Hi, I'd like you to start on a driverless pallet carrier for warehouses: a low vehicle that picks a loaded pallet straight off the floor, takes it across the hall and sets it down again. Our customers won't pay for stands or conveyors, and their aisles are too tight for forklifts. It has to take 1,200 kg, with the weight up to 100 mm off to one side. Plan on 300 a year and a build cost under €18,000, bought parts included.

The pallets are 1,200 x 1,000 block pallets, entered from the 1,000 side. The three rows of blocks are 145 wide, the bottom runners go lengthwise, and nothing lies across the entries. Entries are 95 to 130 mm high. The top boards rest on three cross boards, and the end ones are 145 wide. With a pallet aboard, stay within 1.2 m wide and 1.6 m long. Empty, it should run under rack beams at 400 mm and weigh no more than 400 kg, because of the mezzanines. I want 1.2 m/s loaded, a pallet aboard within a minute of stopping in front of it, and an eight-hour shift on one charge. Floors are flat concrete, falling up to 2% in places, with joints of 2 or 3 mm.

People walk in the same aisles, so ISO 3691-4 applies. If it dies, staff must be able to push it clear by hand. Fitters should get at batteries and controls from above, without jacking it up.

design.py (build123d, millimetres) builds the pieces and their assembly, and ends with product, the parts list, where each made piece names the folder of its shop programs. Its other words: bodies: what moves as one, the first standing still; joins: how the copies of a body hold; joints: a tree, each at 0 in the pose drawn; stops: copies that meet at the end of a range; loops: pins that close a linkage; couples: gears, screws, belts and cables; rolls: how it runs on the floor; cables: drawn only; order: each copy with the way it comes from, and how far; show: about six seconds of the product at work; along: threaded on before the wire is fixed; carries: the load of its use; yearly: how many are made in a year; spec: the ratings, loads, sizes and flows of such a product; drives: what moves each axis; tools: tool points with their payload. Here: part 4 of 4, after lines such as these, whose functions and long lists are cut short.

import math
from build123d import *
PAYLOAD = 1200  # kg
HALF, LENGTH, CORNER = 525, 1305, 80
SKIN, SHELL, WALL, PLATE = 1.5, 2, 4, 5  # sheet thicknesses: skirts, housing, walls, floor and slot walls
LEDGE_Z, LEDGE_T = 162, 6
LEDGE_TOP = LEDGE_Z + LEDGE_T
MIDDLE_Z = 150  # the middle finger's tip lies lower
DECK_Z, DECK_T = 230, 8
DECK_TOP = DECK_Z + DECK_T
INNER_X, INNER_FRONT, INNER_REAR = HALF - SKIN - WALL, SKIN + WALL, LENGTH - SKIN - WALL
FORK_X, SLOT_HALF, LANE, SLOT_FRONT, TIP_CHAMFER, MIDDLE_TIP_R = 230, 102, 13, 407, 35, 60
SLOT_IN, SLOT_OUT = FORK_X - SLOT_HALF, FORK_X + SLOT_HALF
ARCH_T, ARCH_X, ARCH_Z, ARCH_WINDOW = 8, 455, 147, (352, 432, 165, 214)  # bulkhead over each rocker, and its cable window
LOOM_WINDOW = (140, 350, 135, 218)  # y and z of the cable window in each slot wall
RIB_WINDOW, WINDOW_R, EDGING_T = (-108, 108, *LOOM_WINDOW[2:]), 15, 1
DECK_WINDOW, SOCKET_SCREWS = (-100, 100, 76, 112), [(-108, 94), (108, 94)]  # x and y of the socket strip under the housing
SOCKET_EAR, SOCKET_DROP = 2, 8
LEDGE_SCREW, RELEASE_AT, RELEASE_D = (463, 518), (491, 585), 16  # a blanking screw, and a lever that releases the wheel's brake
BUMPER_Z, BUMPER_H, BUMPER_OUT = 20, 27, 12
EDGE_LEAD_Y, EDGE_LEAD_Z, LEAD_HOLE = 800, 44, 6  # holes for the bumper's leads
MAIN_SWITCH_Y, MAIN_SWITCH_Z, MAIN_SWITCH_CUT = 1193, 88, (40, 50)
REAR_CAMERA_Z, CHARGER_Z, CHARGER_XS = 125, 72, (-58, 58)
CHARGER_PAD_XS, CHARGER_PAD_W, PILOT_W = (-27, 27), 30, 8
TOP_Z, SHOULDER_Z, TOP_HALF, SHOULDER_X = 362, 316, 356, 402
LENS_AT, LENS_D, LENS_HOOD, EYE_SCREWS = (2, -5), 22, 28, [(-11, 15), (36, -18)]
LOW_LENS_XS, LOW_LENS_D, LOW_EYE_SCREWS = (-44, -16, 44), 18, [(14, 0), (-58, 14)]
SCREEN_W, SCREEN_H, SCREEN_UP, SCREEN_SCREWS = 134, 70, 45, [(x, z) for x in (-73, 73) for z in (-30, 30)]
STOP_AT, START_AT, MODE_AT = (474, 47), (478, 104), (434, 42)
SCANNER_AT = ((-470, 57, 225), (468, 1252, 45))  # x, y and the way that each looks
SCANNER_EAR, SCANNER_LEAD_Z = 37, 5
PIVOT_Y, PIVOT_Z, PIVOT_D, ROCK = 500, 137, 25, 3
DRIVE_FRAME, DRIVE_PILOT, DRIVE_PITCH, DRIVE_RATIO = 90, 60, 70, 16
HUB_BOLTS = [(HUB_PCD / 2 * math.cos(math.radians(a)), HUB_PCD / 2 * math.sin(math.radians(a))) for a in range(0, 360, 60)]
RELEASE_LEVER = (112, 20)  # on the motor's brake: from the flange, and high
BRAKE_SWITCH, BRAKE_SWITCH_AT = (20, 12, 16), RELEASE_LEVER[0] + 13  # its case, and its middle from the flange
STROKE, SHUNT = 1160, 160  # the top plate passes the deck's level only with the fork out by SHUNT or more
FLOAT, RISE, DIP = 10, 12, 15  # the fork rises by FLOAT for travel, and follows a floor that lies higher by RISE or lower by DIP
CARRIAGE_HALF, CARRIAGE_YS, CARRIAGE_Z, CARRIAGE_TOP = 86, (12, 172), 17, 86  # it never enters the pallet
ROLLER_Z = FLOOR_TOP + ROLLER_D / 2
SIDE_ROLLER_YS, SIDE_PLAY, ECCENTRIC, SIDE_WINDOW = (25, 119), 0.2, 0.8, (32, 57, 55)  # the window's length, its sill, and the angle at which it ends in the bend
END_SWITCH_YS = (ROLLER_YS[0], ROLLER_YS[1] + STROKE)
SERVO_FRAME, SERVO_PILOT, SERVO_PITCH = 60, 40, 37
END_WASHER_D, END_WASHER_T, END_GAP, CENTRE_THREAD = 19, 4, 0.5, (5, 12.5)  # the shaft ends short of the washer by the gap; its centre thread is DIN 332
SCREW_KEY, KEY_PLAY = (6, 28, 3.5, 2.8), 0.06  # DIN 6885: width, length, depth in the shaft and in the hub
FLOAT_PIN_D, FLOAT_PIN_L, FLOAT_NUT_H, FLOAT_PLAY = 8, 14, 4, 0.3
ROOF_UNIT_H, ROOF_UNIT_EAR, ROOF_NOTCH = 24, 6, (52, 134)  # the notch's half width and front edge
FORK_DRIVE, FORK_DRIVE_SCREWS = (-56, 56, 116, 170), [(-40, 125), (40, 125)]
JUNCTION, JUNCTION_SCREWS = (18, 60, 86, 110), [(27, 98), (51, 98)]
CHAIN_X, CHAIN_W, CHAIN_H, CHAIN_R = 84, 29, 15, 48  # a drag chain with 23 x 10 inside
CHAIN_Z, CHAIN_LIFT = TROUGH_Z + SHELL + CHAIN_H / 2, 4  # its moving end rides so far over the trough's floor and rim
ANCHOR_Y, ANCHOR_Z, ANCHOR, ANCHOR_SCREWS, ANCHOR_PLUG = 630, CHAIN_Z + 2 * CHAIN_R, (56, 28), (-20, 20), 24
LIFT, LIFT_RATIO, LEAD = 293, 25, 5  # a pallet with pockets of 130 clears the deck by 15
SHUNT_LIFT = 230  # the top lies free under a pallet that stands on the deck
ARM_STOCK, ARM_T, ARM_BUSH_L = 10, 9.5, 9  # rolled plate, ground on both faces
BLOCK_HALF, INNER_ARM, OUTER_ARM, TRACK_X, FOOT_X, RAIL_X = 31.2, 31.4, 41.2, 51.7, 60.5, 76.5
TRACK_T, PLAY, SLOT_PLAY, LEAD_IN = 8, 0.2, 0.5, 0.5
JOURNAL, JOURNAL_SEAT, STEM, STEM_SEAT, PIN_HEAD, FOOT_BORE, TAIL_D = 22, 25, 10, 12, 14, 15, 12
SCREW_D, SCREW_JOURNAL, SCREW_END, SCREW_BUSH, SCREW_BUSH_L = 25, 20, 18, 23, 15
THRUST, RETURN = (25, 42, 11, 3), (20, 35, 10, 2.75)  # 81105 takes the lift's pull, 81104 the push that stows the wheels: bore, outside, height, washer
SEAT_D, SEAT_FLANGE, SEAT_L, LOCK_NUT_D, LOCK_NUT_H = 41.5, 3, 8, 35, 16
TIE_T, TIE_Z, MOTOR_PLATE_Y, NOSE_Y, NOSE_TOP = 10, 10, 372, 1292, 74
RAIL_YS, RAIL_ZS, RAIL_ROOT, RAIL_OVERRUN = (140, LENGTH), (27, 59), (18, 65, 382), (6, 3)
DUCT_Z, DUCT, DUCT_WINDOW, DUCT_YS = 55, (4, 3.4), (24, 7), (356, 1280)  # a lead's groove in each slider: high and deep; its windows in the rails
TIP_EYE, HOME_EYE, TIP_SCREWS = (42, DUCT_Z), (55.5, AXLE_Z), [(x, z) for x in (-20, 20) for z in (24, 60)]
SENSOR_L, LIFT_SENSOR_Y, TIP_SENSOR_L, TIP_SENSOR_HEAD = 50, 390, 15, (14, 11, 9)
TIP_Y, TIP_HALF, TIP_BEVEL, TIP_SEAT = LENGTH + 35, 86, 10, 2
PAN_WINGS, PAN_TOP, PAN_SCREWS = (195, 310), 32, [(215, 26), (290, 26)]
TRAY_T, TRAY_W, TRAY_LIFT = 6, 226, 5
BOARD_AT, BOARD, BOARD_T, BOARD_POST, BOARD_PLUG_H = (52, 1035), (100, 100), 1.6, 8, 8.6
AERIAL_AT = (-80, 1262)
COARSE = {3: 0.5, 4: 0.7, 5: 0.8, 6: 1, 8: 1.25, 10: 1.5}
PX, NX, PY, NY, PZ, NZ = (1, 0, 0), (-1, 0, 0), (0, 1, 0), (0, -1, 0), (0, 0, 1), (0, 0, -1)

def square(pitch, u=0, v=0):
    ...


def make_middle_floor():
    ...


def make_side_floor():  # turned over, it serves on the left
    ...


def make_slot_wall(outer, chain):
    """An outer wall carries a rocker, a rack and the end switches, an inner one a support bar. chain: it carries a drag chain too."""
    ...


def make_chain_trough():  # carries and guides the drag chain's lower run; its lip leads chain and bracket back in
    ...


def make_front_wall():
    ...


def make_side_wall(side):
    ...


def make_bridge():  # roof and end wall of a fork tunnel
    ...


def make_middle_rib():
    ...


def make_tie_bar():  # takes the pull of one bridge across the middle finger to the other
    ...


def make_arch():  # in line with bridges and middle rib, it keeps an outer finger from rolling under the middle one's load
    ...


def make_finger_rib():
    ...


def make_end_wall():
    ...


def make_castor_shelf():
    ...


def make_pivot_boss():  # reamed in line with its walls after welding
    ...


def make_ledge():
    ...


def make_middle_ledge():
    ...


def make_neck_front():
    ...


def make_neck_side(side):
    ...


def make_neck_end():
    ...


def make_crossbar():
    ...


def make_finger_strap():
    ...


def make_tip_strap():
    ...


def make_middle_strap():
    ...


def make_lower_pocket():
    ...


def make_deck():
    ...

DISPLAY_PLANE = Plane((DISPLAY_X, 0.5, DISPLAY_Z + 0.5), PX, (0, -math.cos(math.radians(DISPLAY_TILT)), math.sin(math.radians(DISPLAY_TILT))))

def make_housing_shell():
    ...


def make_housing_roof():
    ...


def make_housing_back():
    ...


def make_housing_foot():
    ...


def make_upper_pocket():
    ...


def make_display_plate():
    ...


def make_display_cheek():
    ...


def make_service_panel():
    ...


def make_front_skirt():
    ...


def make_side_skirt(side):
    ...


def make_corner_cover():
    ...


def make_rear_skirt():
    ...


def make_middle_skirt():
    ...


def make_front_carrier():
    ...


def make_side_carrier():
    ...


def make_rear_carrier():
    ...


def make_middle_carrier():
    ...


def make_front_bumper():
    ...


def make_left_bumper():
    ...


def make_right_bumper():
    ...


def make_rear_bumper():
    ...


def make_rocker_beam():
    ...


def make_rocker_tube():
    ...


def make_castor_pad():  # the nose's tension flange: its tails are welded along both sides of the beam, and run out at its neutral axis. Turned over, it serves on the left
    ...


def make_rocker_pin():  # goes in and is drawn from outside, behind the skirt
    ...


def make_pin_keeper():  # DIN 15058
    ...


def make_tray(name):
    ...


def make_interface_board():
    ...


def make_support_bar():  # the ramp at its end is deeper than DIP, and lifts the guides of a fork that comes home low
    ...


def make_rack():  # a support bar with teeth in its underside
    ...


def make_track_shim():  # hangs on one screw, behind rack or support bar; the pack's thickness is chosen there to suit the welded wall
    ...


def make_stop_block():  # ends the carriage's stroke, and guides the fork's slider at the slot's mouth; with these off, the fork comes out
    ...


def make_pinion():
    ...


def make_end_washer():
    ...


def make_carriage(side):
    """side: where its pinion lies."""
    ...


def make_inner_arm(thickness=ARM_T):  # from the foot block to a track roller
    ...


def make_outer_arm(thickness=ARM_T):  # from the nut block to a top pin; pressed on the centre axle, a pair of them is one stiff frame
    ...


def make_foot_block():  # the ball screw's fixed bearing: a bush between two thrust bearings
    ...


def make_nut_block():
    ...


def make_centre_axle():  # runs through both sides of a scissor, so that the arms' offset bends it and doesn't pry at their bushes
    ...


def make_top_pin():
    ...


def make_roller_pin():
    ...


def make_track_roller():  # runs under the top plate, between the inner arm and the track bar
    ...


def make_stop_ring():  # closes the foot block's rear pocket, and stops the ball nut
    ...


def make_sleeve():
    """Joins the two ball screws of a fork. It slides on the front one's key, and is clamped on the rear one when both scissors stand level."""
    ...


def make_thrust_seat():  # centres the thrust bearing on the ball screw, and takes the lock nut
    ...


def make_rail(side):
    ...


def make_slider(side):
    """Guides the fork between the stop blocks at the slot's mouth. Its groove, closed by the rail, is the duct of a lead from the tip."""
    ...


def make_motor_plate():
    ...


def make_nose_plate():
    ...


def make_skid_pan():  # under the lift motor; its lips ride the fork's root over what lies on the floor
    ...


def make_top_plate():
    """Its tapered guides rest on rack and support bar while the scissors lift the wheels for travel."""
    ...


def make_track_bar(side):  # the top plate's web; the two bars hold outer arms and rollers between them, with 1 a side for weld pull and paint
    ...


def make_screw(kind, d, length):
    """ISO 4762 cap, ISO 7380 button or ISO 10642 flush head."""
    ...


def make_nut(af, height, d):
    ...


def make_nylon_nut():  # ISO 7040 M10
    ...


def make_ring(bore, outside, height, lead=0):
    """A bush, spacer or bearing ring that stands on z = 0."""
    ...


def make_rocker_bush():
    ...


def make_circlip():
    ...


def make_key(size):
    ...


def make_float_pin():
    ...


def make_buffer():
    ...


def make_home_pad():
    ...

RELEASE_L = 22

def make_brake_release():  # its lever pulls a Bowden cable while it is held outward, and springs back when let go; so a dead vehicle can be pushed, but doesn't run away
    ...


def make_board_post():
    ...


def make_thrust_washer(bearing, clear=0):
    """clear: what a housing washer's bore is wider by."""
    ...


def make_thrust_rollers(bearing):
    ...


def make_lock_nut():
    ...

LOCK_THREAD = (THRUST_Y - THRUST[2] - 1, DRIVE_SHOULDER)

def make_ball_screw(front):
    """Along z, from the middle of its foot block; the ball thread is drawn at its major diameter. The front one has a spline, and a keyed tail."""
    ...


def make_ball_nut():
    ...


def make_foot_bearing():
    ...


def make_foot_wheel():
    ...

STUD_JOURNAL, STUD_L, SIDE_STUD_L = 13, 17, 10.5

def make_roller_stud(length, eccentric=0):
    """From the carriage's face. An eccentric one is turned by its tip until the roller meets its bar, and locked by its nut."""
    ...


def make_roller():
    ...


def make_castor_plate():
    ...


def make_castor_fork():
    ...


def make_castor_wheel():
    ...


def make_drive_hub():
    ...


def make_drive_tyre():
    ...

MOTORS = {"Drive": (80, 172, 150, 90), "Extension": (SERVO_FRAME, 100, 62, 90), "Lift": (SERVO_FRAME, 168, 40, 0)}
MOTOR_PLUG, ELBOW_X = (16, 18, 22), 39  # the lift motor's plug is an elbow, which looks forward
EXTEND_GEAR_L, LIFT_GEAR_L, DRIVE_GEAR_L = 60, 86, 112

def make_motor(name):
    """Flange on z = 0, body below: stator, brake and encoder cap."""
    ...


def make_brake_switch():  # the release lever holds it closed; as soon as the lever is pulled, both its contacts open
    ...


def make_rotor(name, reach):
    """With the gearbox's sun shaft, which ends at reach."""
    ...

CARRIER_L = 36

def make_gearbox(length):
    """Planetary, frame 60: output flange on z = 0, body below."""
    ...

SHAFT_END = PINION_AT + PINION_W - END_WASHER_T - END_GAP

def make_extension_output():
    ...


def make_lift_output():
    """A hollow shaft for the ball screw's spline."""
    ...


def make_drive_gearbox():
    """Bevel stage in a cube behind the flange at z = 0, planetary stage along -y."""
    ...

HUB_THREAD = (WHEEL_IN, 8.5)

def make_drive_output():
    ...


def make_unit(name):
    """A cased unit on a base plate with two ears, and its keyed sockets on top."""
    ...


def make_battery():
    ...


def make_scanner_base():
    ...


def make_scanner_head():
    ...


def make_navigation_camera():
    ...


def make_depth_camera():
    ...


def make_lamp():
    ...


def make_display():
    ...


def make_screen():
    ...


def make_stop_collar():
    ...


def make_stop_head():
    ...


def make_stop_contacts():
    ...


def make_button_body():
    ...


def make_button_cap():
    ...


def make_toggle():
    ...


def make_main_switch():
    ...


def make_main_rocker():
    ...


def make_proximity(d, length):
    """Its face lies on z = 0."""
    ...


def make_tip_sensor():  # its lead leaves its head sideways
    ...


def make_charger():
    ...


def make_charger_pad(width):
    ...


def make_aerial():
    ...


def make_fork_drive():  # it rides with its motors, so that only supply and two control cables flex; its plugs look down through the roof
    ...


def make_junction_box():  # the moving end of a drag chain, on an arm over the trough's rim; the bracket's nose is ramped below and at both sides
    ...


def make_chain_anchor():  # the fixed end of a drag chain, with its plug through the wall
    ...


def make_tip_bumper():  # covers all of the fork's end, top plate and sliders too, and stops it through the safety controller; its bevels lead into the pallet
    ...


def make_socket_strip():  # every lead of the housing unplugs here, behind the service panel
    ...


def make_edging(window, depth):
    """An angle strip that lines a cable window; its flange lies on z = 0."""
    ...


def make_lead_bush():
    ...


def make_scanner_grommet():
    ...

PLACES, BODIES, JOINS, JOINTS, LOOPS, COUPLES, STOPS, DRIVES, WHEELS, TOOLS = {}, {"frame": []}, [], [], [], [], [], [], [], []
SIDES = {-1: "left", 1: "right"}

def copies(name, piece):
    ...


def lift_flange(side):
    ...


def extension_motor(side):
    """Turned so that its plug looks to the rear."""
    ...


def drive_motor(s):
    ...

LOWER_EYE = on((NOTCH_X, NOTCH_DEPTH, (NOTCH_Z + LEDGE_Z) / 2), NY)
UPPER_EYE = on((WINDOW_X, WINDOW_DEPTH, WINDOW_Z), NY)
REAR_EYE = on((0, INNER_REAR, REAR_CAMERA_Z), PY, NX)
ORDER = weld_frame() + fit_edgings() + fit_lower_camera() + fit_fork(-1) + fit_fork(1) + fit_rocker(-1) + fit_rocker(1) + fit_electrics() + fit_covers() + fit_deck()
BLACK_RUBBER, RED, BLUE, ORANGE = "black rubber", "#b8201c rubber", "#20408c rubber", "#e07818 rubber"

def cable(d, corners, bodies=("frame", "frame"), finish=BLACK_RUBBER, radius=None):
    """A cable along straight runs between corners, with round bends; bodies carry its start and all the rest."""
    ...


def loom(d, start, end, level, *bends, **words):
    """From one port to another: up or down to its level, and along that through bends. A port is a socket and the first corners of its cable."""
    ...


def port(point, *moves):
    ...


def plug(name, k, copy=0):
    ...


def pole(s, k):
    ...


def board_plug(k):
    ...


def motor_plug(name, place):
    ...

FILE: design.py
def fork_lead(s, k, end, *bends, **words):
    """One of the four leads of a chain anchor: minus, plus, 24 V with CAN, and safety."""
    d, y, z = ((6, -6, -3), (6, 6, -3), (4, -4, 4), (4, 4, 4))[k]
    return loom(d, port((s * FORK_X + SLOT_HALF + PLATE + 8, ANCHOR_Y + y, ANCHOR_Z + z), (36 + 2 * y, 0, 0)), end, ANCHOR_Z + z, *bends, **words)


def end_switch(s, k):
    return port((s * (SLOT_OUT + PLAY + 44), END_SWITCH_YS[k], ROLLER_Z), (s * 20, 0, 0), (0, (60, -64)[k], 0))


def scanner_plug(k):
    x, y, angle = SCANNER_AT[k]
    back = -Vector(math.cos(math.radians(angle)), math.sin(math.radians(angle)), 0)
    return port(Vector(x, y, LEDGE_TOP + SCANNER_LEAD_Z) + back * 38, back * 60)


def shoulder_plug(s, at, below, z, x, y):
    """Under a button, then along the housing to the socket strip."""
    return [(s * at[0], at[1], SHOULDER_Z - below), (s * at[0], at[1], z), (s * SHOULDER_X, y, z), (s * x, y, z)]


def strip_plug(name):
    return port((*HOUSING_LEADS[name][1][-1][:2], DECK_Z - SOCKET_DROP))


def edge_lead(s):
    return port((s * HALF, EDGE_LEAD_Y, EDGE_LEAD_Z), (-s * 45, 0, 0), (0, -28, 0), (-s * 42, 0, 0))


def release_cable(s):
    """A Bowden cable from the brake's lever, over the rocker's tube, to its head in the ledge."""
    x, y, z = (drive_motor(s) * Pos(0, MOTORS["Drive"][0] / 2 + RELEASE_LEVER[1] - 5, 3 - RELEASE_LEVER[0])).position
    head = (s * (RELEASE_AT[0] - (RELEASE_D - 1) / 2), RELEASE_AT[1], LEDGE_TOP - RELEASE_L + 6)
    return cable(3, [(x, y, z), (x, y + 21, z), (x, PIVOT_Y - 20, LEDGE_TOP), (x, PIVOT_Y + 30, LEDGE_TOP), (x, *head[1:]), head], (f"{SIDES[s]} rocker", "frame"), radius=25)


def brake_lead(s, end, level, *bends):
    """From a brake's switch, forward under the arch."""
    x, y, z = (drive_motor(s) * Pos(s * BRAKE_SWITCH[0] / 2, (MOTORS["Drive"][0] + BRAKE_SWITCH[1]) / 2, -BRAKE_SWITCH_AT)).position
    return loom(3, port((x, y, z), (-s * 30, 0, 0), (0, -50, 0)), end, level, *bends, bodies=(f"{SIDES[s]} rocker", "frame"))


def fork_cables(s):
    cx, label = s * FORK_X, f"{SIDES[s]} fork"
    carriage, fork = f"{label} extension", f"{label} float"
    turn, rises = JUNCTION[3] + STROKE / 2 + CHAIN_R + 3, [ROOF_NOTCH[1] + y for y in (6, 18, 30)]
    # The drag chain holds two cores of 6 and two control cables of 4, side by side
    lanes = [cx + CHAIN_X + k * (CHAIN_W - CHAIN_H) / 2 for k in (-1, 1)]
    chain = [(JUNCTION[3], CHAIN_Z + CHAIN_LIFT), (turn - 2 * CHAIN_R, CHAIN_Z), (turn, CHAIN_Z), (turn, ANCHOR_Z), (ANCHOR_Y + ANCHOR[0] / 2, ANCHOR_Z)]
    leads = [cable(CHAIN_H, [(x, y, z) for y, z in chain], (carriage, "frame"), radius=CHAIN_R) for x in lanes]
    leads += [cable(d, [(cx + x, y, CARRIAGE_TOP + ROOF_UNIT_H / 2) for y in (JUNCTION[3], FORK_DRIVE[2])], (carriage, carriage), finish) for d, x, finish in ((6, 28, BLUE), (6, 36, RED), (4, 43, BLACK_RUBBER), (4, 49, BLACK_RUBBER))]
    x, y, z = motor_plug("Extension", extension_motor(s))[0]
    leads.append(cable(5, [(x, rises[0], CARRIAGE_TOP), (x, rises[0], z), (x, y, z)], (carriage, carriage), ORANGE))
    x, y, z = (lift_flange(s) * Pos(ELBOW_X, 0, -LIFT_GEAR_L - MOTORS["Lift"][2] - MOTOR_PLUG[2] / 2)).position
    leads.append(cable(11, [(x, rises[1], CARRIAGE_TOP), (x, rises[1], z), (x, y, z)], (carriage, fork), ORANGE))
    # The sensors' leads lie over the skid pan; those of the tip go on in the sliders' ducts
    up, inside, duct, head = ROOF_NOTCH[0] - 4, RAIL_X - 6, RAIL_X + PLATE + DUCT[1] / 2, NOSE_Y - TIP_SENSOR_HEAD[2] / 2
    to_duct = [(inside, PAN_WINGS[0] + 25), (inside, DUCT_YS[0] - 12), (duct, DUCT_YS[0] + 10)]
    for k, y, z, way in (
        (1, rises[1], HOME_EYE[1], [(HOME_EYE[0], PAN_WINGS[0] + 25), (HOME_EYE[0], LIFT_SENSOR_Y - SENSOR_L - 4)]),
        (1, rises[2], DUCT_Z, [*to_duct, (duct, head), (TIP_EYE[0] + TIP_SENSOR_HEAD[0] / 2, head)]),
        (-1, rises[2], DUCT_Z, [*to_duct, (duct, RAIL_YS[1] + PLAY)]),
    ):
        leads.append(cable(3, [(cx + k * up, y, CARRIAGE_TOP), *[(cx + k * u, v, z) for u, v in ((up, y), (up, y + 25), *way)]], (carriage, fork)))
    return leads


DISPLAY_PLUG = port((Location(DISPLAY_PLANE) * Pos(-50, SCREEN_UP, -SHELL - 26)).position, DISPLAY_PLANE.z_dir * -57, (-185, 0, 0))
CAMERA_PLUG = port((UPPER_EYE * Pos(58, 0, -SHELL - 13)).position, (192, 0, 0), (0, 52, 0))
HOUSING_LEADS = {"display": (5, DISPLAY_PLUG), "camera": (5, CAMERA_PLUG)}
for s, side in SIDES.items():
    HOUSING_LEADS |= {f"{side} stop": (4, shoulder_plug(s, STOP_AT, 34, 258, 88, 84)), f"{side} start": (3, shoulder_plug(s, START_AT, 30, 258, 70, 104)), f"{side} mode": (3, shoulder_plug(s, MODE_AT, 24, 272, 50, 94))}
LOWER_PLUG = port((LOWER_EYE * Pos(69, 0, -SHELL - 13)).position, (18, 0, 0), (0, 110, 0))
REAR_PLUG = port((REAR_EYE * Pos(69, 0, -13)).position, (-26, 0, 0), (0, -100, 0))
CHARGER_PLUGS = [port((x, INNER_REAR - 20, CHARGER_Z), (0, -84, 0)) for x in (CHARGER_PAD_XS[0], 0, CHARGER_PAD_XS[1])]
AERIAL_PLUG = port((*AERIAL_AT, MIDDLE_Z + LEDGE_T - 16), (0, 0, -26), (0, -70, 0))
SWITCH_PLUGS = [port((HALF - 34, MAIN_SWITCH_Y + y, MAIN_SWITCH_Z), (-x, 0, 0)) for x, y in ((71, -12), (125, 12))]
FRONT_EDGE, REAR_EDGE = port((0, 0, EDGE_LEAD_Z), (0, 88, 0)), port((0, LENGTH, EDGE_LEAD_Z), (0, -92, 0), (-12, -12, 0))
RESET_PLUG = port((0, DECK_WINDOW[3] - 6, DECK_Z - SOCKET_DROP))
CABLES = [
    # battery, main switch, contactor and bus
    loom(8, pole(-1, 0), plug("Bus block", 0), 200, (-390, 340), (-195, 340), finish=BLUE),
    loom(8, pole(-1, 1), pole(1, 0), 188, (-365, 290), (375, 290), (375, 770), finish=RED),
    loom(8, pole(1, 1), SWITCH_PLUGS[0], 208, finish=RED),
    loom(8, SWITCH_PLUGS[1], plug("Fuse holder", 1), 204, (366, 800), (412, 700), (412, 265), finish=RED),
    loom(8, plug("Fuse holder", 0), plug("Contactor", 1), 154, finish=RED),
    loom(8, plug("Contactor", 0), plug("Bus block", 15), 146, finish=RED),
    loom(6, plug("Bus block", 4), plug("Servo drive", 0, 0), 188, finish=BLUE),
    loom(6, plug("Bus block", 9), plug("Servo drive", 1, 0), 160, finish=RED),
    loom(6, plug("Bus block", 6), plug("Servo drive", 0, 1), 162, finish=BLUE),
    loom(6, plug("Bus block", 14), plug("Servo drive", 1, 1), 170, finish=RED),
    loom(4, plug("Bus block", 5), plug("Brake chopper", 0), 208, finish=BLUE),
    loom(4, plug("Bus block", 12), plug("Brake chopper", 1), 152, finish=RED),
    fork_lead(-1, 0, plug("Bus block", 2), (-90, 410), finish=BLUE),
    fork_lead(-1, 1, plug("Bus block", 11), (-70, 360), finish=RED),
    fork_lead(1, 0, plug("Bus block", 7), (369, 300), finish=BLUE),
    fork_lead(1, 1, plug("Bus block", 13), (393, 310), (70, 310), finish=RED),
    # charging
    loom(6, CHARGER_PLUGS[0], plug("Charge relay", 3), 170, (-10, 1155), finish=BLUE),
    loom(3, CHARGER_PLUGS[1], plug("Charge relay", 4), 128),
    loom(6, CHARGER_PLUGS[2], plug("Charge relay", 5), 186, (25, 1145), finish=RED),
    loom(6, plug("Charge relay", 0), plug("Bus block", 3), 144, (-35, 355), finish=BLUE),
    loom(6, plug("Charge relay", 2), plug("Fuse holder", 3), 186, (65, 400), finish=RED),
    # 24 V and CAN
    loom(4, plug("Fuse holder", 2), plug("Converter", 1), 138, finish=RED),
    loom(4, plug("Bus block", 1), plug("Converter", 0), 132, finish=BLUE),
    loom(6, plug("Converter", 2), board_plug(0), 162, (-45, 280), (-35, 900)),
    loom(5, plug("Converter", 3), plug("Logic block", 1), 154, (25, 300)),
    loom(5, board_plug(1), plug("Computer", 9), 148),
    loom(5, board_plug(5), plug("Safety controller", 23), 156),
    loom(4, board_plug(6), plug("Network switch", 0), 128),
    loom(4, board_plug(2), plug("Computer", 10), 128),
    loom(3, plug("Speaker", 0), board_plug(3), 146, (35, 375), (35, 955)),
    loom(4, plug("Computer", 0), plug("Logic block", 4), 186, (-40, 780)),
    loom(4, plug("Logic block", 3), plug("Servo drive", 4, 0), 154),
    loom(4, plug("Logic block", 5), plug("Servo drive", 4, 1), 154),
    fork_lead(-1, 2, plug("Logic block", 0)),
    fork_lead(1, 2, plug("Logic block", 2), (373, 340), (75, 340), (75, 540)),
    # travel motors
    loom(10, motor_plug("Drive", drive_motor(-1)), plug("Servo drive", 2, 0), 174, (-390, 255), (-65, 255), (-65, 465), bodies=("left rocker", "frame"), finish=ORANGE),
    loom(10, motor_plug("Drive", drive_motor(1)), plug("Servo drive", 2, 1), 178, (390, 210), (70, 210), (70, 510), bodies=("right rocker", "frame"), finish=ORANGE),
    # stop circuit
    loom(4, plug("Contactor", 2), plug("Safety controller", 1), 150, (40, 245), (40, 920)),
    loom(4, plug("Servo drive", 3, 0), plug("Safety controller", 2), 160, (-65, 755)),
    loom(4, plug("Servo drive", 3, 1), plug("Safety controller", 11), 158, (65, 760), (65, 970)),
    fork_lead(-1, 3, plug("Safety controller", 13), (-75, 930)),
    fork_lead(1, 3, plug("Safety controller", 17), (389, 335), (15, 335), (15, 1015)),
    loom(4, strip_plug("left stop"), plug("Safety controller", 0), 166, (-90, 185), (-90, 945)),
    loom(4, strip_plug("right stop"), plug("Safety controller", 5), 150, (95, 165), (95, 1000)),
    loom(4, RESET_PLUG, plug("Safety controller", 9), 178, (-30, 150), (-30, 955)),
    loom(4, scanner_plug(0), plug("Safety controller", 3), 140, (-378, 185), (-378, 205), (-90, 205), (-90, 950)),
    loom(4, scanner_plug(1), plug("Safety controller", 4), 204, (399, 1150), (399, 245), (-30, 245), (-30, 950)),
    loom(3, FRONT_EDGE, plug("Safety controller", 7), 200, (-40, 175), (-40, 965)),
    loom(3, REAR_EDGE, plug("Safety controller", 21), 150),
    loom(3, edge_lead(-1), plug("Safety controller", 6), 182, (-400, 720), (-400, 320), (-100, 320), (-100, 1005)),
    loom(3, edge_lead(1), plug("Safety controller", 8), 180, (368, 740), (368, 235), (100, 235), (100, 995)),
    loom(3, end_switch(-1, 0), plug("Safety controller", 12), 182, (-396, 160), (-85, 160), (-85, 980)),
    loom(3, end_switch(-1, 1), plug("Safety controller", 18), 206, (-388, 1125), (-388, 325), (-100, 325), (-100, 905)),
    loom(3, end_switch(1, 0), plug("Safety controller", 10), 142, (396, 180), (55, 180), (55, 950)),
    loom(3, end_switch(1, 1), plug("Safety controller", 16), 200, (381, 1120), (381, 320), (100, 320), (100, 905)),
    brake_lead(-1, plug("Safety controller", 19), 150, (-350, 290), (-104, 290), (-104, 1020)),
    brake_lead(1, plug("Safety controller", 14), 146, (350, 290), (104, 290), (104, 1020)),
    loom(4, plug("Safety controller", 22), plug("Network switch", 1), 178),
    # computer
    loom(5, strip_plug("display"), plug("Computer", 3), 178, (35, 125), (35, 785)),
    loom(5, strip_plug("camera"), plug("Computer", 2), 158, (-30, 135), (-30, 765)),
    loom(5, LOWER_PLUG, plug("Computer", 1), 198, (-50, 175), (-50, 740)),
    loom(5, REAR_PLUG, plug("Computer", 11), 160, (95, 1100)),
    loom(5, plug("Network switch", 2), plug("Computer", 8), 132),
    loom(3, AERIAL_PLUG, plug("Computer", 6), 164),
    loom(3, plug("Inertial sensor", 0), plug("Computer", 7), 168),
    loom(4, pole(-1, 2), plug("Computer", 4), 192, (-360, 820), (-360, 335), (-80, 335), (-80, 800)),
    loom(4, pole(1, 2), plug("Computer", 5), 196, (395, 240), (-45, 240), (-45, 765)),
    # interface board
    loom(3, plug("Contactor", 3), board_plug(4), 154, (50, 250), (50, 870)),
    loom(3, plug("Charge relay", 1), board_plug(7), 154, (25, 800)),
    loom(3, plug("Brake chopper", 2), board_plug(8), 192, (60, 700)),
    loom(3, strip_plug("left start"), board_plug(10), 162, (100, 185), (100, 980)),
    loom(3, strip_plug("right start"), board_plug(11), 166, (100, 145), (100, 985)),
    loom(3, strip_plug("left mode"), board_plug(12), 204, (-50, 175), (-50, 1020)),
    loom(3, strip_plug("right mode"), board_plug(13), 176, (40, 175), (40, 980)),
    # housing, brake releases and forks
    *[cable(d, [*lead, (*lead[-1][:2], DECK_TOP + SOCKET_EAR)]) for d, lead in HOUSING_LEADS.values()],
    *[release_cable(s) for s in SIDES],
    *fork_cables(-1),
    *fork_cables(1),
]


if __name__ == "__main__":
    assembly = Compound(children=[
        *copies("Middle floor", make_middle_floor()),  # Middle floor
        *copies("Side floor", make_side_floor()),  # Side floor
        *copies("Left outer wall", make_slot_wall(outer=True, chain=False)),  # Left outer wall
        *copies("Right outer wall", make_slot_wall(outer=True, chain=True)),  # Right outer wall
        *copies("Left inner wall", make_slot_wall(outer=False, chain=True)),  # Left inner wall
        *copies("Right inner wall", make_slot_wall(outer=False, chain=False)),  # Right inner wall
        *copies("Front wall", make_front_wall()),  # Front wall
        *copies("Left side wall", make_side_wall(-1)),  # Left side wall
        *copies("Right side wall", make_side_wall(1)),  # Right side wall
        *copies("End wall", make_end_wall()),  # End wall
        *copies("Middle rib", make_middle_rib()),  # Middle rib
        *copies("Tie bar", make_tie_bar()),  # Tie bar
        *copies("Bridge", make_bridge()),  # Bridge
        *copies("Arch", make_arch()),  # Arch
        *copies("Finger rib", make_finger_rib()),  # Finger rib
        *copies("Castor shelf", make_castor_shelf()),  # Castor shelf
        *copies("Pivot boss", make_pivot_boss()),  # Pivot boss
        *copies("Ledge", make_ledge()),  # Ledge
        *copies("Middle ledge", make_middle_ledge()),  # Middle ledge
        *copies("Neck front", make_neck_front()),  # Neck front
        *copies("Left neck", make_neck_side(-1)),  # Left neck
        *copies("Right neck", make_neck_side(1)),  # Right neck
        *copies("Neck end", make_neck_end()),  # Neck end
        *copies("Crossbar", make_crossbar()),  # Crossbar
        *copies("Finger strap", make_finger_strap()),  # Finger strap
        *copies("Tip strap", make_tip_strap()),  # Tip strap
        *copies("Middle strap", make_middle_strap()),  # Middle strap
        *copies("Lower pocket", make_lower_pocket()),  # Lower pocket
        *copies("Chain trough", make_chain_trough()),  # Chain trough
        *copies("Service panel", make_service_panel()),  # Service panel
        *copies("Deck", make_deck()),  # Deck
        *copies("Housing shell", make_housing_shell()),  # Housing shell
        *copies("Housing roof", make_housing_roof()),  # Housing roof
        *copies("Housing back", make_housing_back()),  # Housing back
        *copies("Housing foot", make_housing_foot()),  # Housing foot
        *copies("Upper pocket", make_upper_pocket()),  # Upper pocket
        *copies("Display plate", make_display_plate()),  # Display plate
        *copies("Display cheek", make_display_cheek()),  # Display cheek
        *copies("Front skirt", make_front_skirt()),  # Front skirt
        *copies("Left skirt", make_side_skirt(-1)),  # Left skirt
        *copies("Right skirt", make_side_skirt(1)),  # Right skirt
        *copies("Corner cover", make_corner_cover()),  # Corner cover
        *copies("Rear skirt", make_rear_skirt()),  # Rear skirt
        *copies("Middle skirt", make_middle_skirt()),  # Middle skirt
        *copies("Front carrier", make_front_carrier()),  # Front carrier
        *copies("Side carrier", make_side_carrier()),  # Side carrier
        *copies("Rear carrier", make_rear_carrier()),  # Rear carrier
        *copies("Middle carrier", make_middle_carrier()),  # Middle carrier
        *copies("Rocker beam", make_rocker_beam()),  # Rocker beam
        *copies("Rocker tube", make_rocker_tube()),  # Rocker tube
        *copies("Castor pad", make_castor_pad()),  # Castor pad
        *copies("Rocker pin", make_rocker_pin()),  # Rocker pin
        *copies("Pin keeper", make_pin_keeper()),  # Pin keeper
        *copies("Power tray", make_tray("Power tray")),  # Power tray
        *copies("Drive tray", make_tray("Drive tray")),  # Drive tray
        *copies("Control tray", make_tray("Control tray")),  # Control tray
        *copies("Interface board", make_interface_board()),  # Interface board
        *copies("Support bar", make_support_bar()),  # Support bar
        *copies("Rack", make_rack()),  # Rack
        *copies("Track shim", make_track_shim()),  # Track shim
        *copies("Stop block", make_stop_block()),  # Stop block
        *copies("Left carriage", make_carriage(-1)),  # Left carriage
        *copies("Right carriage", make_carriage(1)),  # Right carriage

        *copies("Pinion", make_pinion()),  # Pinion
        *copies("End washer", make_end_washer()),  # End washer
        *copies("Inner arm", make_inner_arm()),  # Inner arm
        *copies("Outer arm", make_outer_arm()),  # Outer arm
        *copies("Foot block", make_foot_block()),  # Foot block
        *copies("Nut block", make_nut_block()),  # Nut block
        *copies("Centre axle", make_centre_axle()),  # Centre axle
        *copies("Top pin", make_top_pin()),  # Top pin
        *copies("Roller pin", make_roller_pin()),  # Roller pin
        *copies("Track roller", make_track_roller()),  # Track roller
        *copies("Stop ring", make_stop_ring()),  # Stop ring
        *copies("Sleeve", make_sleeve()),  # Sleeve
        *copies("Thrust seat", make_thrust_seat()),  # Thrust seat
        *copies("Left slider", make_slider(-1)),  # Left slider
        *copies("Right slider", make_slider(1)),  # Right slider
        *copies("Left rail", make_rail(-1)),  # Left rail
        *copies("Right rail", make_rail(1)),  # Right rail
        *copies("Motor plate", make_motor_plate()),  # Motor plate
        *copies("Nose plate", make_nose_plate()),  # Nose plate
        *copies("Top plate", make_top_plate()),  # Top plate
        *copies("Skid pan", make_skid_pan()),  # Skid pan
        *copies("Left track bar", make_track_bar(-1)),  # Left track bar
        *copies("Right track bar", make_track_bar(1)),  # Right track bar
        *copies("Front bumper", make_front_bumper()),  # Front bumper
        *copies("Left bumper", make_left_bumper()),  # Left bumper
        *copies("Right bumper", make_right_bumper()),  # Right bumper
        *copies("Rear bumper", make_rear_bumper()),  # Rear bumper
        *copies("Drive gearbox", make_drive_gearbox()),  # Drive gearbox
        *copies("Drive output", make_drive_output()),  # Drive output
        *copies("Drive motor", make_motor("Drive")),  # Drive motor
        *copies("Drive rotor", make_rotor("Drive", DRIVE_GEAR_L - 18)),  # Drive rotor
        *copies("Brake switch", make_brake_switch()),  # Brake switch
        *copies("Drive wheel hub", make_drive_hub()),  # Drive wheel hub
        *copies("Drive tyre", make_drive_tyre()),  # Drive tyre
        *copies("Rocker bush", make_rocker_bush()),  # Rocker bush
        *copies("Buffer", make_buffer()),  # Buffer
        *copies("Castor plate", make_castor_plate()),  # Castor plate
        *copies("Castor fork", make_castor_fork()),  # Castor fork
        *copies("Castor wheel", make_castor_wheel()),  # Castor wheel
        *copies("Extension gearbox", make_gearbox(EXTEND_GEAR_L)),  # Extension gearbox
        *copies("Extension output", make_extension_output()),  # Extension output
        *copies("Extension motor", make_motor("Extension")),  # Extension motor
        *copies("Extension rotor", make_rotor("Extension", EXTEND_GEAR_L - CARRIER_L - 14.5)),  # Extension rotor
        *copies("Roller stud", make_roller_stud(STUD_L)),  # Roller stud
        *copies("Carriage roller", make_roller()),  # Carriage roller
        *copies("Roller nut", make_nylon_nut()),  # Roller nut
        *copies("Side roller stud", make_roller_stud(SIDE_STUD_L, ECCENTRIC)),  # Side roller stud
        *copies("Side roller", make_roller()),  # Side roller
        *copies("Side roller nut", make_nut(16, 5, 10)),  # Side roller nut
        *copies("Home pad", make_home_pad()),  # Home pad
        *copies("Float pin", make_float_pin()),  # Float pin
        *copies("Float nut", make_nut(13, FLOAT_NUT_H, FLOAT_PIN_D)),  # Float nut
        *copies("Lift gearbox", make_gearbox(LIFT_GEAR_L)),  # Lift gearbox
        *copies("Lift output", make_lift_output()),  # Lift output
        *copies("Lift motor", make_motor("Lift")),  # Lift motor
        *copies("Lift rotor", make_rotor("Lift", LIFT_GEAR_L - CARRIER_L - 14.5)),  # Lift rotor
        *copies("Front ball screw", make_ball_screw(front=True)),  # Front ball screw
        *copies("Rear ball screw", make_ball_screw(front=False)),  # Rear ball screw
        *copies("Ball nut", make_ball_nut()),  # Ball nut
        *copies("Screw key", make_key(SCREW_KEY)),  # Screw key
        *copies("Screw bush", make_ring(SCREW_JOURNAL, SCREW_BUSH, SCREW_BUSH_L, 0.3)),  # Screw bush
        *copies("Thrust housing washer", make_thrust_washer(THRUST, 1)),  # Thrust housing washer
        *copies("Thrust rollers", make_thrust_rollers(THRUST)),  # Thrust rollers
        *copies("Thrust shaft washer", make_thrust_washer(THRUST)),  # Thrust shaft washer
        *copies("Return housing washer", make_thrust_washer(RETURN, 1)),  # Return housing washer
        *copies("Return rollers", make_thrust_rollers(RETURN)),  # Return rollers
        *copies("Return shaft washer", make_thrust_washer(RETURN)),  # Return shaft washer
        *copies("Lock nut", make_lock_nut()),  # Lock nut
        *copies("Journal bush", make_ring(JOURNAL, JOURNAL_SEAT, ARM_BUSH_L, 0.4)),  # Journal bush
        *copies("Stem bush", make_ring(STEM, STEM_SEAT, ARM_BUSH_L, 0.3)),  # Stem bush
        *copies("Journal circlip", make_circlip()),  # Journal circlip
        *copies("Foot wheel bearing", make_foot_bearing()),  # Foot wheel bearing
        *copies("Foot wheel", make_foot_wheel()),  # Foot wheel
        *copies("Lift sensor", make_proximity(8, SENSOR_L)),  # Lift sensor
        *copies("Tip sensor", make_tip_sensor()),  # Tip sensor
        *copies("Tip bumper", make_tip_bumper()),  # Tip bumper
        *copies("Socket strip", make_socket_strip()),  # Socket strip
        *copies("Wall edging", make_edging(LOOM_WINDOW, PLATE)),  # Wall edging
        *copies("Rib edging", make_edging(RIB_WINDOW, WALL)),  # Rib edging
        *copies("Arch edging", make_edging(ARCH_WINDOW, ARCH_T)),  # Arch edging
        *copies("Lead bush", make_lead_bush()),  # Lead bush
        *copies("Scanner grommet", make_scanner_grommet()),  # Scanner grommet
        *copies("Sensor nut", make_nut(13, 4, 8)),  # Sensor nut
        *copies("End switch", make_proximity(12, 40)),  # End switch
        *copies("Fork drive", make_fork_drive()),  # Fork drive
        *copies("Junction box", make_junction_box()),  # Junction box
        *copies("Chain anchor", make_chain_anchor()),  # Chain anchor
        *copies("Battery", make_battery()),  # Battery
        *copies("Converter", make_unit("Converter")),  # Converter
        *copies("Contactor", make_unit("Contactor")),  # Contactor
        *copies("Fuse holder", make_unit("Fuse holder")),  # Fuse holder
        *copies("Bus block", make_unit("Bus block")),  # Bus block
        *copies("Speaker", make_unit("Speaker")),  # Speaker
        *copies("Servo drive", make_unit("Servo drive")),  # Servo drive
        *copies("Brake chopper", make_unit("Brake chopper")),  # Brake chopper
        *copies("Logic block", make_unit("Logic block")),  # Logic block
        *copies("Charge relay", make_unit("Charge relay")),  # Charge relay
        *copies("Computer", make_unit("Computer")),  # Computer
        *copies("Safety controller", make_unit("Safety controller")),  # Safety controller
        *copies("Network switch", make_unit("Network switch")),  # Network switch
        *copies("Inertial sensor", make_unit("Inertial sensor")),  # Inertial sensor
        *copies("Tray spacer", make_ring(5.3, 10, TRAY_LIFT)),  # Tray spacer
        *copies("Board post", make_board_post()),  # Board post
        *copies("Brake release", make_brake_release()),  # Brake release
        *copies("Scanner base", make_scanner_base()),  # Scanner base
        *copies("Scanner head", make_scanner_head()),  # Scanner head
        *copies("Aerial", make_aerial()),  # Aerial
        *copies("Depth camera", make_depth_camera()),  # Depth camera
        *copies("Navigation camera", make_navigation_camera()),  # Navigation camera
        *copies("Camera lamp", make_lamp()),  # Camera lamp
        *copies("Display", make_display()),  # Display
        *copies("Display glass", make_screen()),  # Display glass
        *copies("Stop button collar", make_stop_collar()),  # Stop button collar
        *copies("Stop button head", make_stop_head()),  # Stop button head
        *copies("Stop button contacts", make_stop_contacts()),  # Stop button contacts
        *copies("Start button", make_button_body()),  # Start button
        *copies("Start button cap", make_button_cap()),  # Start button cap
        *copies("Mode switch", make_toggle()),  # Mode switch
        *copies("Main switch", make_main_switch()),  # Main switch
        *copies("Main switch rocker", make_main_rocker()),  # Main switch rocker
        *copies("Charging contact block", make_charger()),  # Charging contact block
        *copies("Charging pad", make_charger_pad(CHARGER_PAD_W)),  # Charging pad
        *copies("Pilot pad", make_charger_pad(PILOT_W)),  # Pilot pad
        *copies("Panel nut M12", make_nut(17, 4, 12)),  # Panel nut M12
        *copies("Panel nut M22", make_nut(27, 3, 22)),  # Panel nut M22
        *copies("Button screw M3x6", make_screw("Button", 3, 6)),  # Button screw M3x6
        *copies("Button screw M3x8", make_screw("Button", 3, 8)),  # Button screw M3x8
        *copies("Button screw M3x12", make_screw("Button", 3, 12)),  # Button screw M3x12
        *copies("Button screw M4x6", make_screw("Button", 4, 6)),  # Button screw M4x6
        *copies("Button screw M4x8", make_screw("Button", 4, 8)),  # Button screw M4x8
        *copies("Button screw M4x10", make_screw("Button", 4, 10)),  # Button screw M4x10
        *copies("Button screw M4x12", make_screw("Button", 4, 12)),  # Button screw M4x12
        *copies("Button screw M5x10", make_screw("Button", 5, 10)),  # Button screw M5x10
        *copies("Button screw M5x16", make_screw("Button", 5, 16)),  # Button screw M5x16
        *copies("Button screw M6x20", make_screw("Button", 6, 20)),  # Button screw M6x20
        *copies("Button screw M8x16", make_screw("Button", 8, 16)),  # Button screw M8x16
        *copies("Cap screw M4x10", make_screw("Cap", 4, 10)),  # Cap screw M4x10
        *copies("Cap screw M4x12", make_screw("Cap", 4, 12)),  # Cap screw M4x12
        *copies("Cap screw M5x10", make_screw("Cap", 5, 10)),  # Cap screw M5x10
        *copies("Cap screw M5x16", make_screw("Cap", 5, 16)),  # Cap screw M5x16
        *copies("Cap screw M5x20", make_screw("Cap", 5, 20)),  # Cap screw M5x20
        *copies("Cap screw M6x20", make_screw("Cap", 6, 20)),  # Cap screw M6x20
        *copies("Cap screw M6x25", make_screw("Cap", 6, 25)),  # Cap screw M6x25
        *copies("Cap screw M8x14", make_screw("Cap", 8, 14)),  # Cap screw M8x14
        *copies("Cap screw M8x22", make_screw("Cap", 8, 22)),  # Cap screw M8x22
        *copies("Flush screw M4x10", make_screw("Flush", 4, 10)),  # Flush screw M4x10
        *copies("Flush screw M5x10", make_screw("Flush", 5, 10)),  # Flush screw M5x10
        *copies("Flush screw M5x12", make_screw("Flush", 5, 12)),  # Flush screw M5x12
        *copies("Flush screw M5x20", make_screw("Flush", 5, 20)),  # Flush screw M5x20
        *copies("Flush screw M6x16", make_screw("Flush", 6, 16)),  # Flush screw M6x16
    ])


def made(material, finish, *names, **words):
    return {name: {"folder": name.lower().replace(" ", "_"), "material": material, "finish": finish, **words} for name in names}


def bought(title, material, finish, parts, **words):
    """One bought unit; parts gives each of its pieces' grams, or (grams, what differs from the unit)."""
    entries = {name: value if isinstance(value, tuple) else (value, {}) for name, value in parts.items()}
    return {name: {"bought": title, "material": material, "finish": finish, "grams": grams, **words, **own} for name, (grams, own) in entries.items()}


def threads(male, d, points, z0, z1, pitch=None):
    return [{"male": male, "d": d, "pitch": pitch or COARSE[d], "from": [x, y, z0], "to": [x, y, z1]} for x, y in points]


def tapped(d, points, z0, z1, pitch=None):
    return {"threads": threads(False, d, points, z0, z1, pitch)}


def threaded(d, z0, z1, pitch=None):
    return {"threads": threads(True, d, MIDDLE, z0, z1, pitch)}


def sensor_thread(x, z):
    return [{"male": False, "d": 8, "pitch": 1, "from": [x, 0, z], "to": [x, TIE_T, z]}]


def looks(material, finish):
    return {"material": material, "finish": finish}


MIDDLE = [(0, 0)]
S235, S355, DC01, ALLOY, ALUMINIUM = "mild steel S235", "structural steel S355", "steel DC01", "alloy steel 42CrMo4", "aluminium 5052-H32"
BLACK, GREY, WHITE, ZINC, BLACKED, BLACK_PLASTIC = "#1e1e20 paint", "#3c3c3e paint", "#ececec paint", "zinc steel", "blackened steel", "black plastic"
STANDARDS = {"Cap": "ISO4762", "Button": "ISO7380", "Flush": "ISO10642"}
SHAFTING, WINDING = looks("steel", "steel"), looks("steel", "copper")
EDGING = "self-adhesive edge protection strip, angle section, "
EDGE = "pressure-sensitive safety edge 27 x 12 with 8k2 resistor, "
PIECES = {
    **made(S235, BLACK, "Middle floor", "Side floor", "Left outer wall", "Right outer wall", "Left inner wall", "Right inner wall", "Front wall", "Left side wall", "Right side wall", "End wall", "Middle rib", "Bridge", "Arch", "Finger rib"),
    **made(S235, BLACK, "Castor shelf", "Pivot boss", "Ledge", "Middle ledge", "Neck front", "Left neck", "Right neck", "Neck end", "Crossbar", "Finger strap", "Tip strap", "Middle strap", "Left carriage", "Right carriage", "Skid pan"),
    **made(DC01, BLACK, "Lower pocket", "Chain trough", "Service panel"),
    **made(DC01, BLACKED, "Track shim"),
    **made(S235, GREY, "Deck", "Housing foot"),
    **made(DC01, GREY, "Housing shell", "Housing roof", "Housing back", "Upper pocket", "Display plate", "Display cheek"),
    **made(DC01, WHITE, "Front skirt", "Left skirt", "Right skirt", "Corner cover", "Rear skirt", "Middle skirt"),
    **made("aluminium 6063-T6", "aluminium", "Front carrier", "Side carrier", "Rear carrier", "Middle carrier"),
    **made(ALUMINIUM, "aluminium", "Power tray", "Drive tray", "Control tray"),
    **made(S355, BLACK, "Rocker beam", "Rocker tube", "Castor pad", "Left track bar", "Right track bar"),
    **made("wear steel 450 HB", BLACK, "Top plate"),
    **made("aluminium 6063-T6", "aluminium", "Left slider", "Right slider"),
    **made(S355, BLACKED, "Left rail", "Right rail", "Stop ring", "Nose plate"),
    **made(S355, BLACKED, "Motor plate", threads=sensor_thread(*HOME_EYE)),
    **made(S235, ZINC, "Pin keeper", "Stop block"),
    **made("steel C45", BLACKED, "Support bar", "Rack", "Sleeve", "Thrust seat"),
    **made("wear steel 450 HB", BLACKED, "Inner arm", "Outer arm"),
    **made(ALLOY, BLACKED, "Foot block", "Nut block", "Centre axle", "Top pin", "Roller pin", "Track roller", "Rocker pin"),
    **made("case-hardening steel 16MnCr5", BLACKED, "Pinion"),
    **made(S355, ZINC, "End washer"),
    **made(S235, BLACK, "Tie bar"),
    **made("FR4", "green plastic", "Interface board"),
    **bought(EDGE + "front", "rubber EPDM", "#2e2e30 rubber", {"Front bumper": 280}),
    **bought(EDGE + "left", "rubber EPDM", "#2e2e30 rubber", {"Left bumper": 360}),
    **bought(EDGE + "right", "rubber EPDM", "#2e2e30 rubber", {"Right bumper": 360}),
    **bought(EDGE + "rear", "rubber EPDM", "#2e2e30 rubber", {"Rear bumper": 65}),
    **bought("pressure-sensitive safety bumper 172 x 80 x 38 for a fork's tip, skinned foam on a back plate, switches within 3 and gives 25, with 8k2 resistor", "foam", "#2e2e30 rubber", {"Tip bumper": 200}),
    **bought("servo gear motor 48 V 1 kW with hand-release brake 4 N m, two-contact release switch and safety encoder, right-angle planetary gearbox 16:1 with output flange", "steel", BLACK, {
        "Drive gearbox": (4300, {"finish": "aluminium", **tapped(8, square(DRIVE_PITCH), 0, -16)}),
        "Drive output": (1100, {**SHAFTING, **tapped(6, HUB_BOLTS, *HUB_THREAD)}),
        "Drive motor": 3000, "Drive rotor": (950, WINDING), "Brake switch": (8, looks("PA6", "grey plastic"))}),
    **bought("polyurethane drive wheel 150 x 40, flange hub with pilot 28 and six holes on 46, 500 kg", "cast iron", "steel", {"Drive wheel hub": 1600, "Drive tyre": (240, looks("polyurethane", "black rubber"))}),
    **bought("parallel key DIN6885 A 6 x 6 x 28, steel C45", "steel C45", "steel", {"Screw key": 7.5}),
    **bought("flanged composite bush 25 x 28 x 21.5, flange 35", "steel", "bronze", {"Rocker bush": 24}),
    **bought("rubber stop buffer 20 x 15 with stud M6 x 10", "rubber NR", "black rubber", {"Buffer": 10}, **threaded(6, 0, -10)),
    **bought("twin-wheel AGV swivel castor 75, plate 102 x 102, 500 kg", "steel", ZINC, {"Castor plate": 680, "Castor fork": 900, "Castor wheel": (220, looks("polyurethane on steel", "black rubber"))}),
    **bought("servo gear motor 48 V 200 W with brake and absolute encoder, planetary gearbox 20:1 with splined shaft ISO 14 6 x 11 x 14", "steel", BLACK, {
        "Extension gearbox": (700, {"finish": "aluminium", **tapped(5, square(SERVO_PITCH), 0, -11)}),
        "Extension output": (420, {**SHAFTING, **tapped(CENTRE_THREAD[0], MIDDLE, SHAFT_END, SHAFT_END - CENTRE_THREAD[1])}), "Extension motor": 1000, "Extension rotor": (300, WINDING)}),
    **bought("stud track roller 35 x 12, stud M10", "bearing steel 100Cr6", "steel", {"Roller stud": (25, threaded(10, 0, -STUD_L)), "Carriage roller": 76}),
    **bought("stud track roller 35 x 12, eccentric stud M10", "bearing steel 100Cr6", "steel", {"Side roller stud": (21, threaded(10, 0, -SIDE_STUD_L)), "Side roller": 76}),
    **bought("self-adhesive rubber stop 12 x 5", "rubber NBR", "black rubber", {"Home pad": 0.6}),
    **bought("servo gear motor 48 V 750 W, 3000 rpm and 5000 at light load, with brake 2.5 N m and absolute encoder, planetary gearbox 25:1, 60 N m and 90 for short times, with hollow shaft DIN 5480 18 x 1", "steel", BLACK, {
        "Lift gearbox": (1150, {"finish": "aluminium", **tapped(5, square(SERVO_PITCH), 0, -11)}),
        "Lift output": (480, SHAFTING), "Lift motor": 1900, "Lift rotor": (550, WINDING)}),
    **bought("ball screw and nut 25 x 5, two circuits of 3.8 turns, with wipers, thread 360 long, 29 kN, 90 kN static, ends machined to drawing", "steel", "steel", {
        "Front ball screw": (1660, threaded(SCREW_JOURNAL, *LOCK_THREAD, 1)), "Rear ball screw": (1560, threaded(SCREW_JOURNAL, *LOCK_THREAD, 1)), "Ball nut": 620}),
    **bought("wrapped composite bush 20 x 23 x 15", "steel", "bronze", {"Screw bush": 11.7}),
    **bought("wrapped composite bush 22 x 25 x 9", "steel", "bronze", {"Journal bush": 7.7}),
    **bought("wrapped composite bush 10 x 12 x 9", "steel", "bronze", {"Stem bush": 2.4}),
    **bought("cylindrical roller thrust bearing 81105, 25 x 42 x 11, 69.5 kN static", "bearing steel 100Cr6", "ground steel", {"Thrust housing washer": 20, "Thrust rollers": 14, "Thrust shaft washer": 21}),
    **bought("cylindrical roller thrust bearing 81104, 20 x 35 x 10, 48 kN static", "bearing steel 100Cr6", "ground steel", {"Return housing washer": 13.3, "Return rollers": 11, "Return shaft washer": 14}),
    **bought("self-locking precision lock nut M20x1, 35 x 16", "steel", BLACKED, {"Lock nut": 76}, **tapped(SCREW_JOURNAL, MIDDLE, 0, LOCK_NUT_H, 1)),
    **bought("shaft circlip DIN 471 22 x 1.2, groove 21 x 1.3", "spring steel", BLACKED, {"Journal circlip": 1.5}, flexible=True),
    **bought("polyurethane load wheel 80 x 16 on sealed bearings, bore 15, 200 kg", "steel", "steel", {"Foot wheel bearing": 28, "Foot wheel": (260, looks("polyurethane on steel", "#b5472a rubber"))}),
    **bought("inductive proximity sensor M8 x 50, range 2, 24 V PNP", "brass", "chrome", {"Lift sensor": 14}, **threaded(8, 0, -SENSOR_L, 1)),
    **bought("diffuse photoelectric sensor M8 x 15 with side lead, range 100, 24 V PNP", "brass", "chrome", {"Tip sensor": 10}, **threaded(8, 0, TIP_SENSOR_L, 1)),
    **bought("slotted headless screw with shank ISO 2342 M8 x 14", "steel", BLACKED, {"Float pin": 4.8}, **threaded(FLOAT_PIN_D, 0, 9.6)),
    **bought("panel socket strip, 8 keyed plugs above and 9 below, 24 V 2 A and data", "PA6-GF30", BLACK_PLASTIC, {"Socket strip": 130}),
    **bought(EDGING + "560 long", "TPE", "black rubber", {"Wall edging": 7}),
    **bought(EDGING + "570 long", "TPE", "black rubber", {"Rib edging": 6.5}),
    **bought(EDGING + "230 long", "TPE", "black rubber", {"Arch edging": 3.7}),
    **bought("push-in strain relief bush for a hole of 6 and a cable of 3", "TPE", "black rubber", {"Lead bush": 0.25}),
    **bought("slit rubber grommet block 12 x 11 for a cable of 4", "rubber EPDM", "black rubber", {"Scanner grommet": 1.1}),
    **bought("safety-rated inductive proximity sensor M12 x 40, range 4, 24 V, two outputs", "brass", "chrome", {"End switch": 25}, **threaded(12, 0, -40, 1)),
    **bought("thin panel nut M8x1, hexagon 13, 4 thick, brass", "brass", "chrome", {"Sensor nut": 3.2}, **tapped(8, MIDDLE, 0, 4, 1)),
    **bought("thin panel nut M12x1, hexagon 17, 4 thick, brass", "brass", "chrome", {"Panel nut M12": 4.6}, **tapped(12, MIDDLE, 0, 4, 1)),
    **bought("thin panel nut M22x1.5, hexagon 27, 3 thick, brass", "brass", "chrome", {"Panel nut M22": 6.4}, **tapped(22, MIDDLE, 0, 3, 1.5)),
    **bought("compact two-axis servo drive 48 V (72 at most), 25 A and 8 A, 50 A and 20 A peak, logic 24 V, CANopen, safe torque off, brake outputs and sensor inputs", "aluminium", BLACK, {"Fork drive": 300}),
    **bought("terminal box with plug connectors, 48 V 30 A and signals, and end bracket for a drag chain", "PA6-GF30", BLACK_PLASTIC, {"Junction box": 65}),
    **bought("bulkhead connector 48 V 30 A and signals, with end bracket for a drag chain", "PA6-GF30", BLACK_PLASTIC, {"Chain anchor": 60}),
    **bought("LiFePO4 battery module 25.6 V 30 Ah with protection board, thermistor and terminal fuse 100 A", "steel case", "#2b4c7e paint", {"Battery": 6200}),
    **bought("DC-DC converter 48 V (36 to 72) to 24 V 240 W", "aluminium", "aluminium", {"Converter": 800}),
    **bought("DC contactor 48 V 100 A with mirror contact and precharge circuit, coil 24 V", "PA6-GF30", BLACK_PLASTIC, {"Contactor": 400}),
    **bought("covered fuse holder 80 V with a through bar 100 A, a fuse 40 A and a self-resetting breaker 10 A", "PA6-GF30", BLACK_PLASTIC, {"Fuse holder": 110}),
    **bought("covered two-pole bus block 100 A, with branch fuses 80 V: 2 x 50 A, 3 x 30 A", "PA6-GF30", "grey plastic", {"Bus block": 260}),
    **bought("splash-proof warning speaker 24 V 3 W", "ABS", BLACK_PLASTIC, {"Speaker": 80}),
    **bought("servo drive 48 V (72 at most) 25 A, 60 A peak, logic 24 V, CANopen, safe torque off, brake and encoder outputs", "aluminium", BLACK, {"Servo drive": 1200}),
    **bought("brake chopper that switches on at 61 V, with resistor 100 W, 2 kW peak, and thermal cut-out", "aluminium", "aluminium", {"Brake chopper": 450}),
    **bought("covered distribution block for 24 V and CAN, with four self-resetting fuses 3 A", "PA6-GF30", "grey plastic", {"Logic block": 90}),
    **bought("two-pole charging relay 60 V 40 A with signal contact; the charger's pilot feeds its coil", "PA6-GF30", BLACK_PLASTIC, {"Charge relay": 160}),
    **bought("fanless navigation computer 24 V 40 W with wireless, CAN and Ethernet", "aluminium", "aluminium", {"Computer": 1400}),
    **bought("two-channel safety controller 24 V 8 W with speed monitoring and timed stop", "PC", "#e8c414 plastic", {"Safety controller": 450}),
    **bought("Ethernet switch 24 V 3 W", "aluminium", "grey paint", {"Network switch": 160}),
    **bought("inertial sensor 5 V 0.5 W", "aluminium", "#b02020 paint", {"Inertial sensor": 40}),
    **bought("aluminium round spacer M5 x 5, plain, outside 10", "aluminium", "aluminium", {"Tray spacer": 0.8}),
    **bought("brass circuit board post M3, 8 high", "brass", "brass", {"Board post": 1.8}, threads=threads(True, 3, MIDDLE, 0, -6) + threads(False, 3, MIDDLE, BOARD_POST, BOARD_POST - 6)),
    **bought("snap-in lever head for a Bowden cable, turns a quarter either way and springs back, hole 16, lever 40, for plate of 6", "PA6-GF30", BLACK_PLASTIC, {"Brake release": 13}),
    **bought("safety laser scanner 24 V 4 W, 270 degrees", "aluminium", BLACK, {"Scanner base": 170, "Scanner head": (90, looks("PC", BLACK_PLASTIC))}),
    **bought("wireless puck aerial 2.4 and 5 GHz, stud M12", "ASA", BLACK_PLASTIC, {"Aerial": 35}, **threaded(12, 0, -16, 1)),
    **bought("depth camera 5 V 3 W", "aluminium", BLACK, {"Depth camera": 190}, **tapped(3, LOW_EYE_SCREWS, 0, -8)),
    **bought("navigation camera 24 V 5 W with white fill lamp", "aluminium", BLACK, {"Navigation camera": (210, tapped(3, EYE_SCREWS, 0, -8)), "Camera lamp": (3, looks("PC", "white plastic"))}),
    **bought("touch display 6 inch, 24 V 5 W", "ABS", BLACK_PLASTIC, {"Display": (260, tapped(3, SCREEN_SCREWS, 0, -8)), "Display glass": (52, looks("glass", "#58585a plastic"))}),
    **bought("mushroom emergency stop button 40, twist release, 2 NC 24 V 6 A, for a hole of 22", "PA6", BLACK_PLASTIC, {
        "Stop button collar": (8, {"finish": "#e8b414 plastic", **threaded(22, 0, -13, 1.5)}),
        "Stop button head": (24, {"finish": "#d8202a plastic"}), "Stop button contacts": (28, tapped(22, MIDDLE, 0, -12, 1.5))}),
    **bought("lit push button 22, 2 NO, 24 V", "PA6", BLACK_PLASTIC, {"Start button": (16, threaded(22, 0, -16, 1.5)), "Start button cap": (2, {"finish": "white plastic"})}),
    **bought("sealed two-pole toggle switch M12, 24 V 3 A", "PA6", BLACK_PLASTIC, {"Mode switch": 9}, **threaded(12, 0, -20, 1)),
    **bought("snap-in rocker battery isolator with circuit breaker, 80 V DC 100 A", "PA6", BLACK_PLASTIC, {"Main switch": 70, "Main switch rocker": (10, {"finish": "#d8202a plastic"})}),
    **bought("charging contact block 60 V 30 A with pilot contact", "PA6-GF30", BLACK_PLASTIC, {"Charging contact block": (150, tapped(4, [(x, 0) for x in CHARGER_XS], 0, -10)),
        "Charging pad": (16, looks("copper", "copper")), "Pilot pad": (5, looks("copper", "copper"))}),
    "Roller nut": {"bought": "ISO7040 M10"},
    "Side roller nut": {"bought": "ISO4035 M10"},
    "Float nut": {"bought": "ISO4035 M8"},
    **{name: {"bought": f"{STANDARDS[name.split()[0]]} {name.split()[2]}", "finish": BLACKED} for name in PLACES if " screw M" in name},
}


def forks(**moves):
    return {f"{side} fork {name}": value for side in SIDES.values() for name, value in moves.items()}


product = {
    "name": "Slotted pallet AGV, 1200 kg",
    "yearly": 300,
    "pieces": PIECES,
    "bodies": BODIES,
    "joins": JOINS,
    "joints": JOINTS,
    "stops": STOPS,
    "loops": LOOPS,
    "couples": COUPLES,
    "drives": DRIVES,
    "tools": TOOLS,
    "rolls": {"along": list(PY), "wheels": WHEELS},
    # Rails. 51.2 V from two LiFePO4 modules in series, each with a 100 A fuse on its terminal, on 16 mm2: main switch, fuse holder, contactor with precharge, bus block. The main switch isolates everything.
    # From the bus two cores of 10 mm2 to each travel drive (50 A fuse) and each fork (30 A), and two of 4 mm2 to the brake chopper, which takes what full or switched-off batteries can't.
    # Charging: the pads are dead until the charger's pilot closes the charge relay. It feeds the battery's side of the contactor through 40 A, so a flat vehicle charges too.
    # The charger ends at 57.6 V and the batteries' protection boards at 58.4; the chopper begins at 61, and the drives trip at 72. So it takes no charging current.
    # 24 V, 10 A from the converter, on the self-resetting breaker. It feeds the interface board, which passes it on through its own fuses, and the logic block, which gives 24 V and CAN to all four drives.
    # Servo drives: one travel motor each (25 A, 60 A peak). Fork drives: extension (6 A, 18 A peak) and lift (20 A, 29 A for a few seconds at pick-up), and the lift and tip sensors. Each motor has one hybrid cable for phases, brake and encoder.
    # Safety controller in: both stop buttons, both scanners, the four bumper edges, both tip bumpers, the four end switches, both wheels' encoders and brake switches, and second contacts of start buttons and mode switches.
    # It sets the scanners' fields by speed and way, lets the drives brake to rest, then takes their torque off; a stop button also drops the contactor. Without power the brakes close, and the levers in the ledge release them while they are held.
    # While a brake is released by hand its switch is open: no drive gets torque, and display and speaker say why.
    # A fork runs only while the body stands or creeps; its current limit allows 400 N when it runs out empty. The body goes faster only with both forks home and their wheels up.
    # Nearer home than SHUNT a lift is either closed, under the bridge, or at SHUNT_LIFT and more, over the deck; both axes' absolute encoders keep it so.
    # Computer: cameras, display, inertial sensor, aerial, network switch and the batteries' protection boards.
    # Interface board: start buttons, mode switches, and the signal contacts of precharge, charge relay and chopper in; speaker and button lamps out; its green lamp is for service, with the deck off. There is no fan.
    # The frame carries no current. Leads that run together are tied into looms, and to the straps; they are drawn one by one and without ties
    "cables": CABLES,
    "order": ORDER,
    "show": [
        {"move": forks(extension=STROKE), "seconds": 1.2},
        {"move": forks(lift=LIFT), "seconds": 1},
        {"move": {"roll": STROKE, **forks(extension=0)}, "seconds": 1.3},
        {"move": forks(lift=SHUNT_LIFT), "seconds": 0.4},
        {"move": forks(extension=SHUNT), "seconds": 0.4},
        {"move": forks(lift=0), "seconds": 0.8},
        {"move": forks(extension=0), "seconds": 0.4},
        {"move": forks(lift=-FLOAT, float=FLOAT), "seconds": 0.3},
        {"move": {"roll": 0}, "seconds": 1},
    ],
    # The deck lies on the four slot walls and the necks; the middle finger hangs on front wall, bridges, tie bar, middle rib and arches.
    "carries": [{"on": ["Deck-1"], "newtons": PAYLOAD * 9.81}],
    "spec": {"grams": 350000, "size": [2 * (HALF + BUMPER_OUT), TIP_Y + BUMPER_OUT, TOP_Z], "volts": 51.2, "run_hours": 8},
}
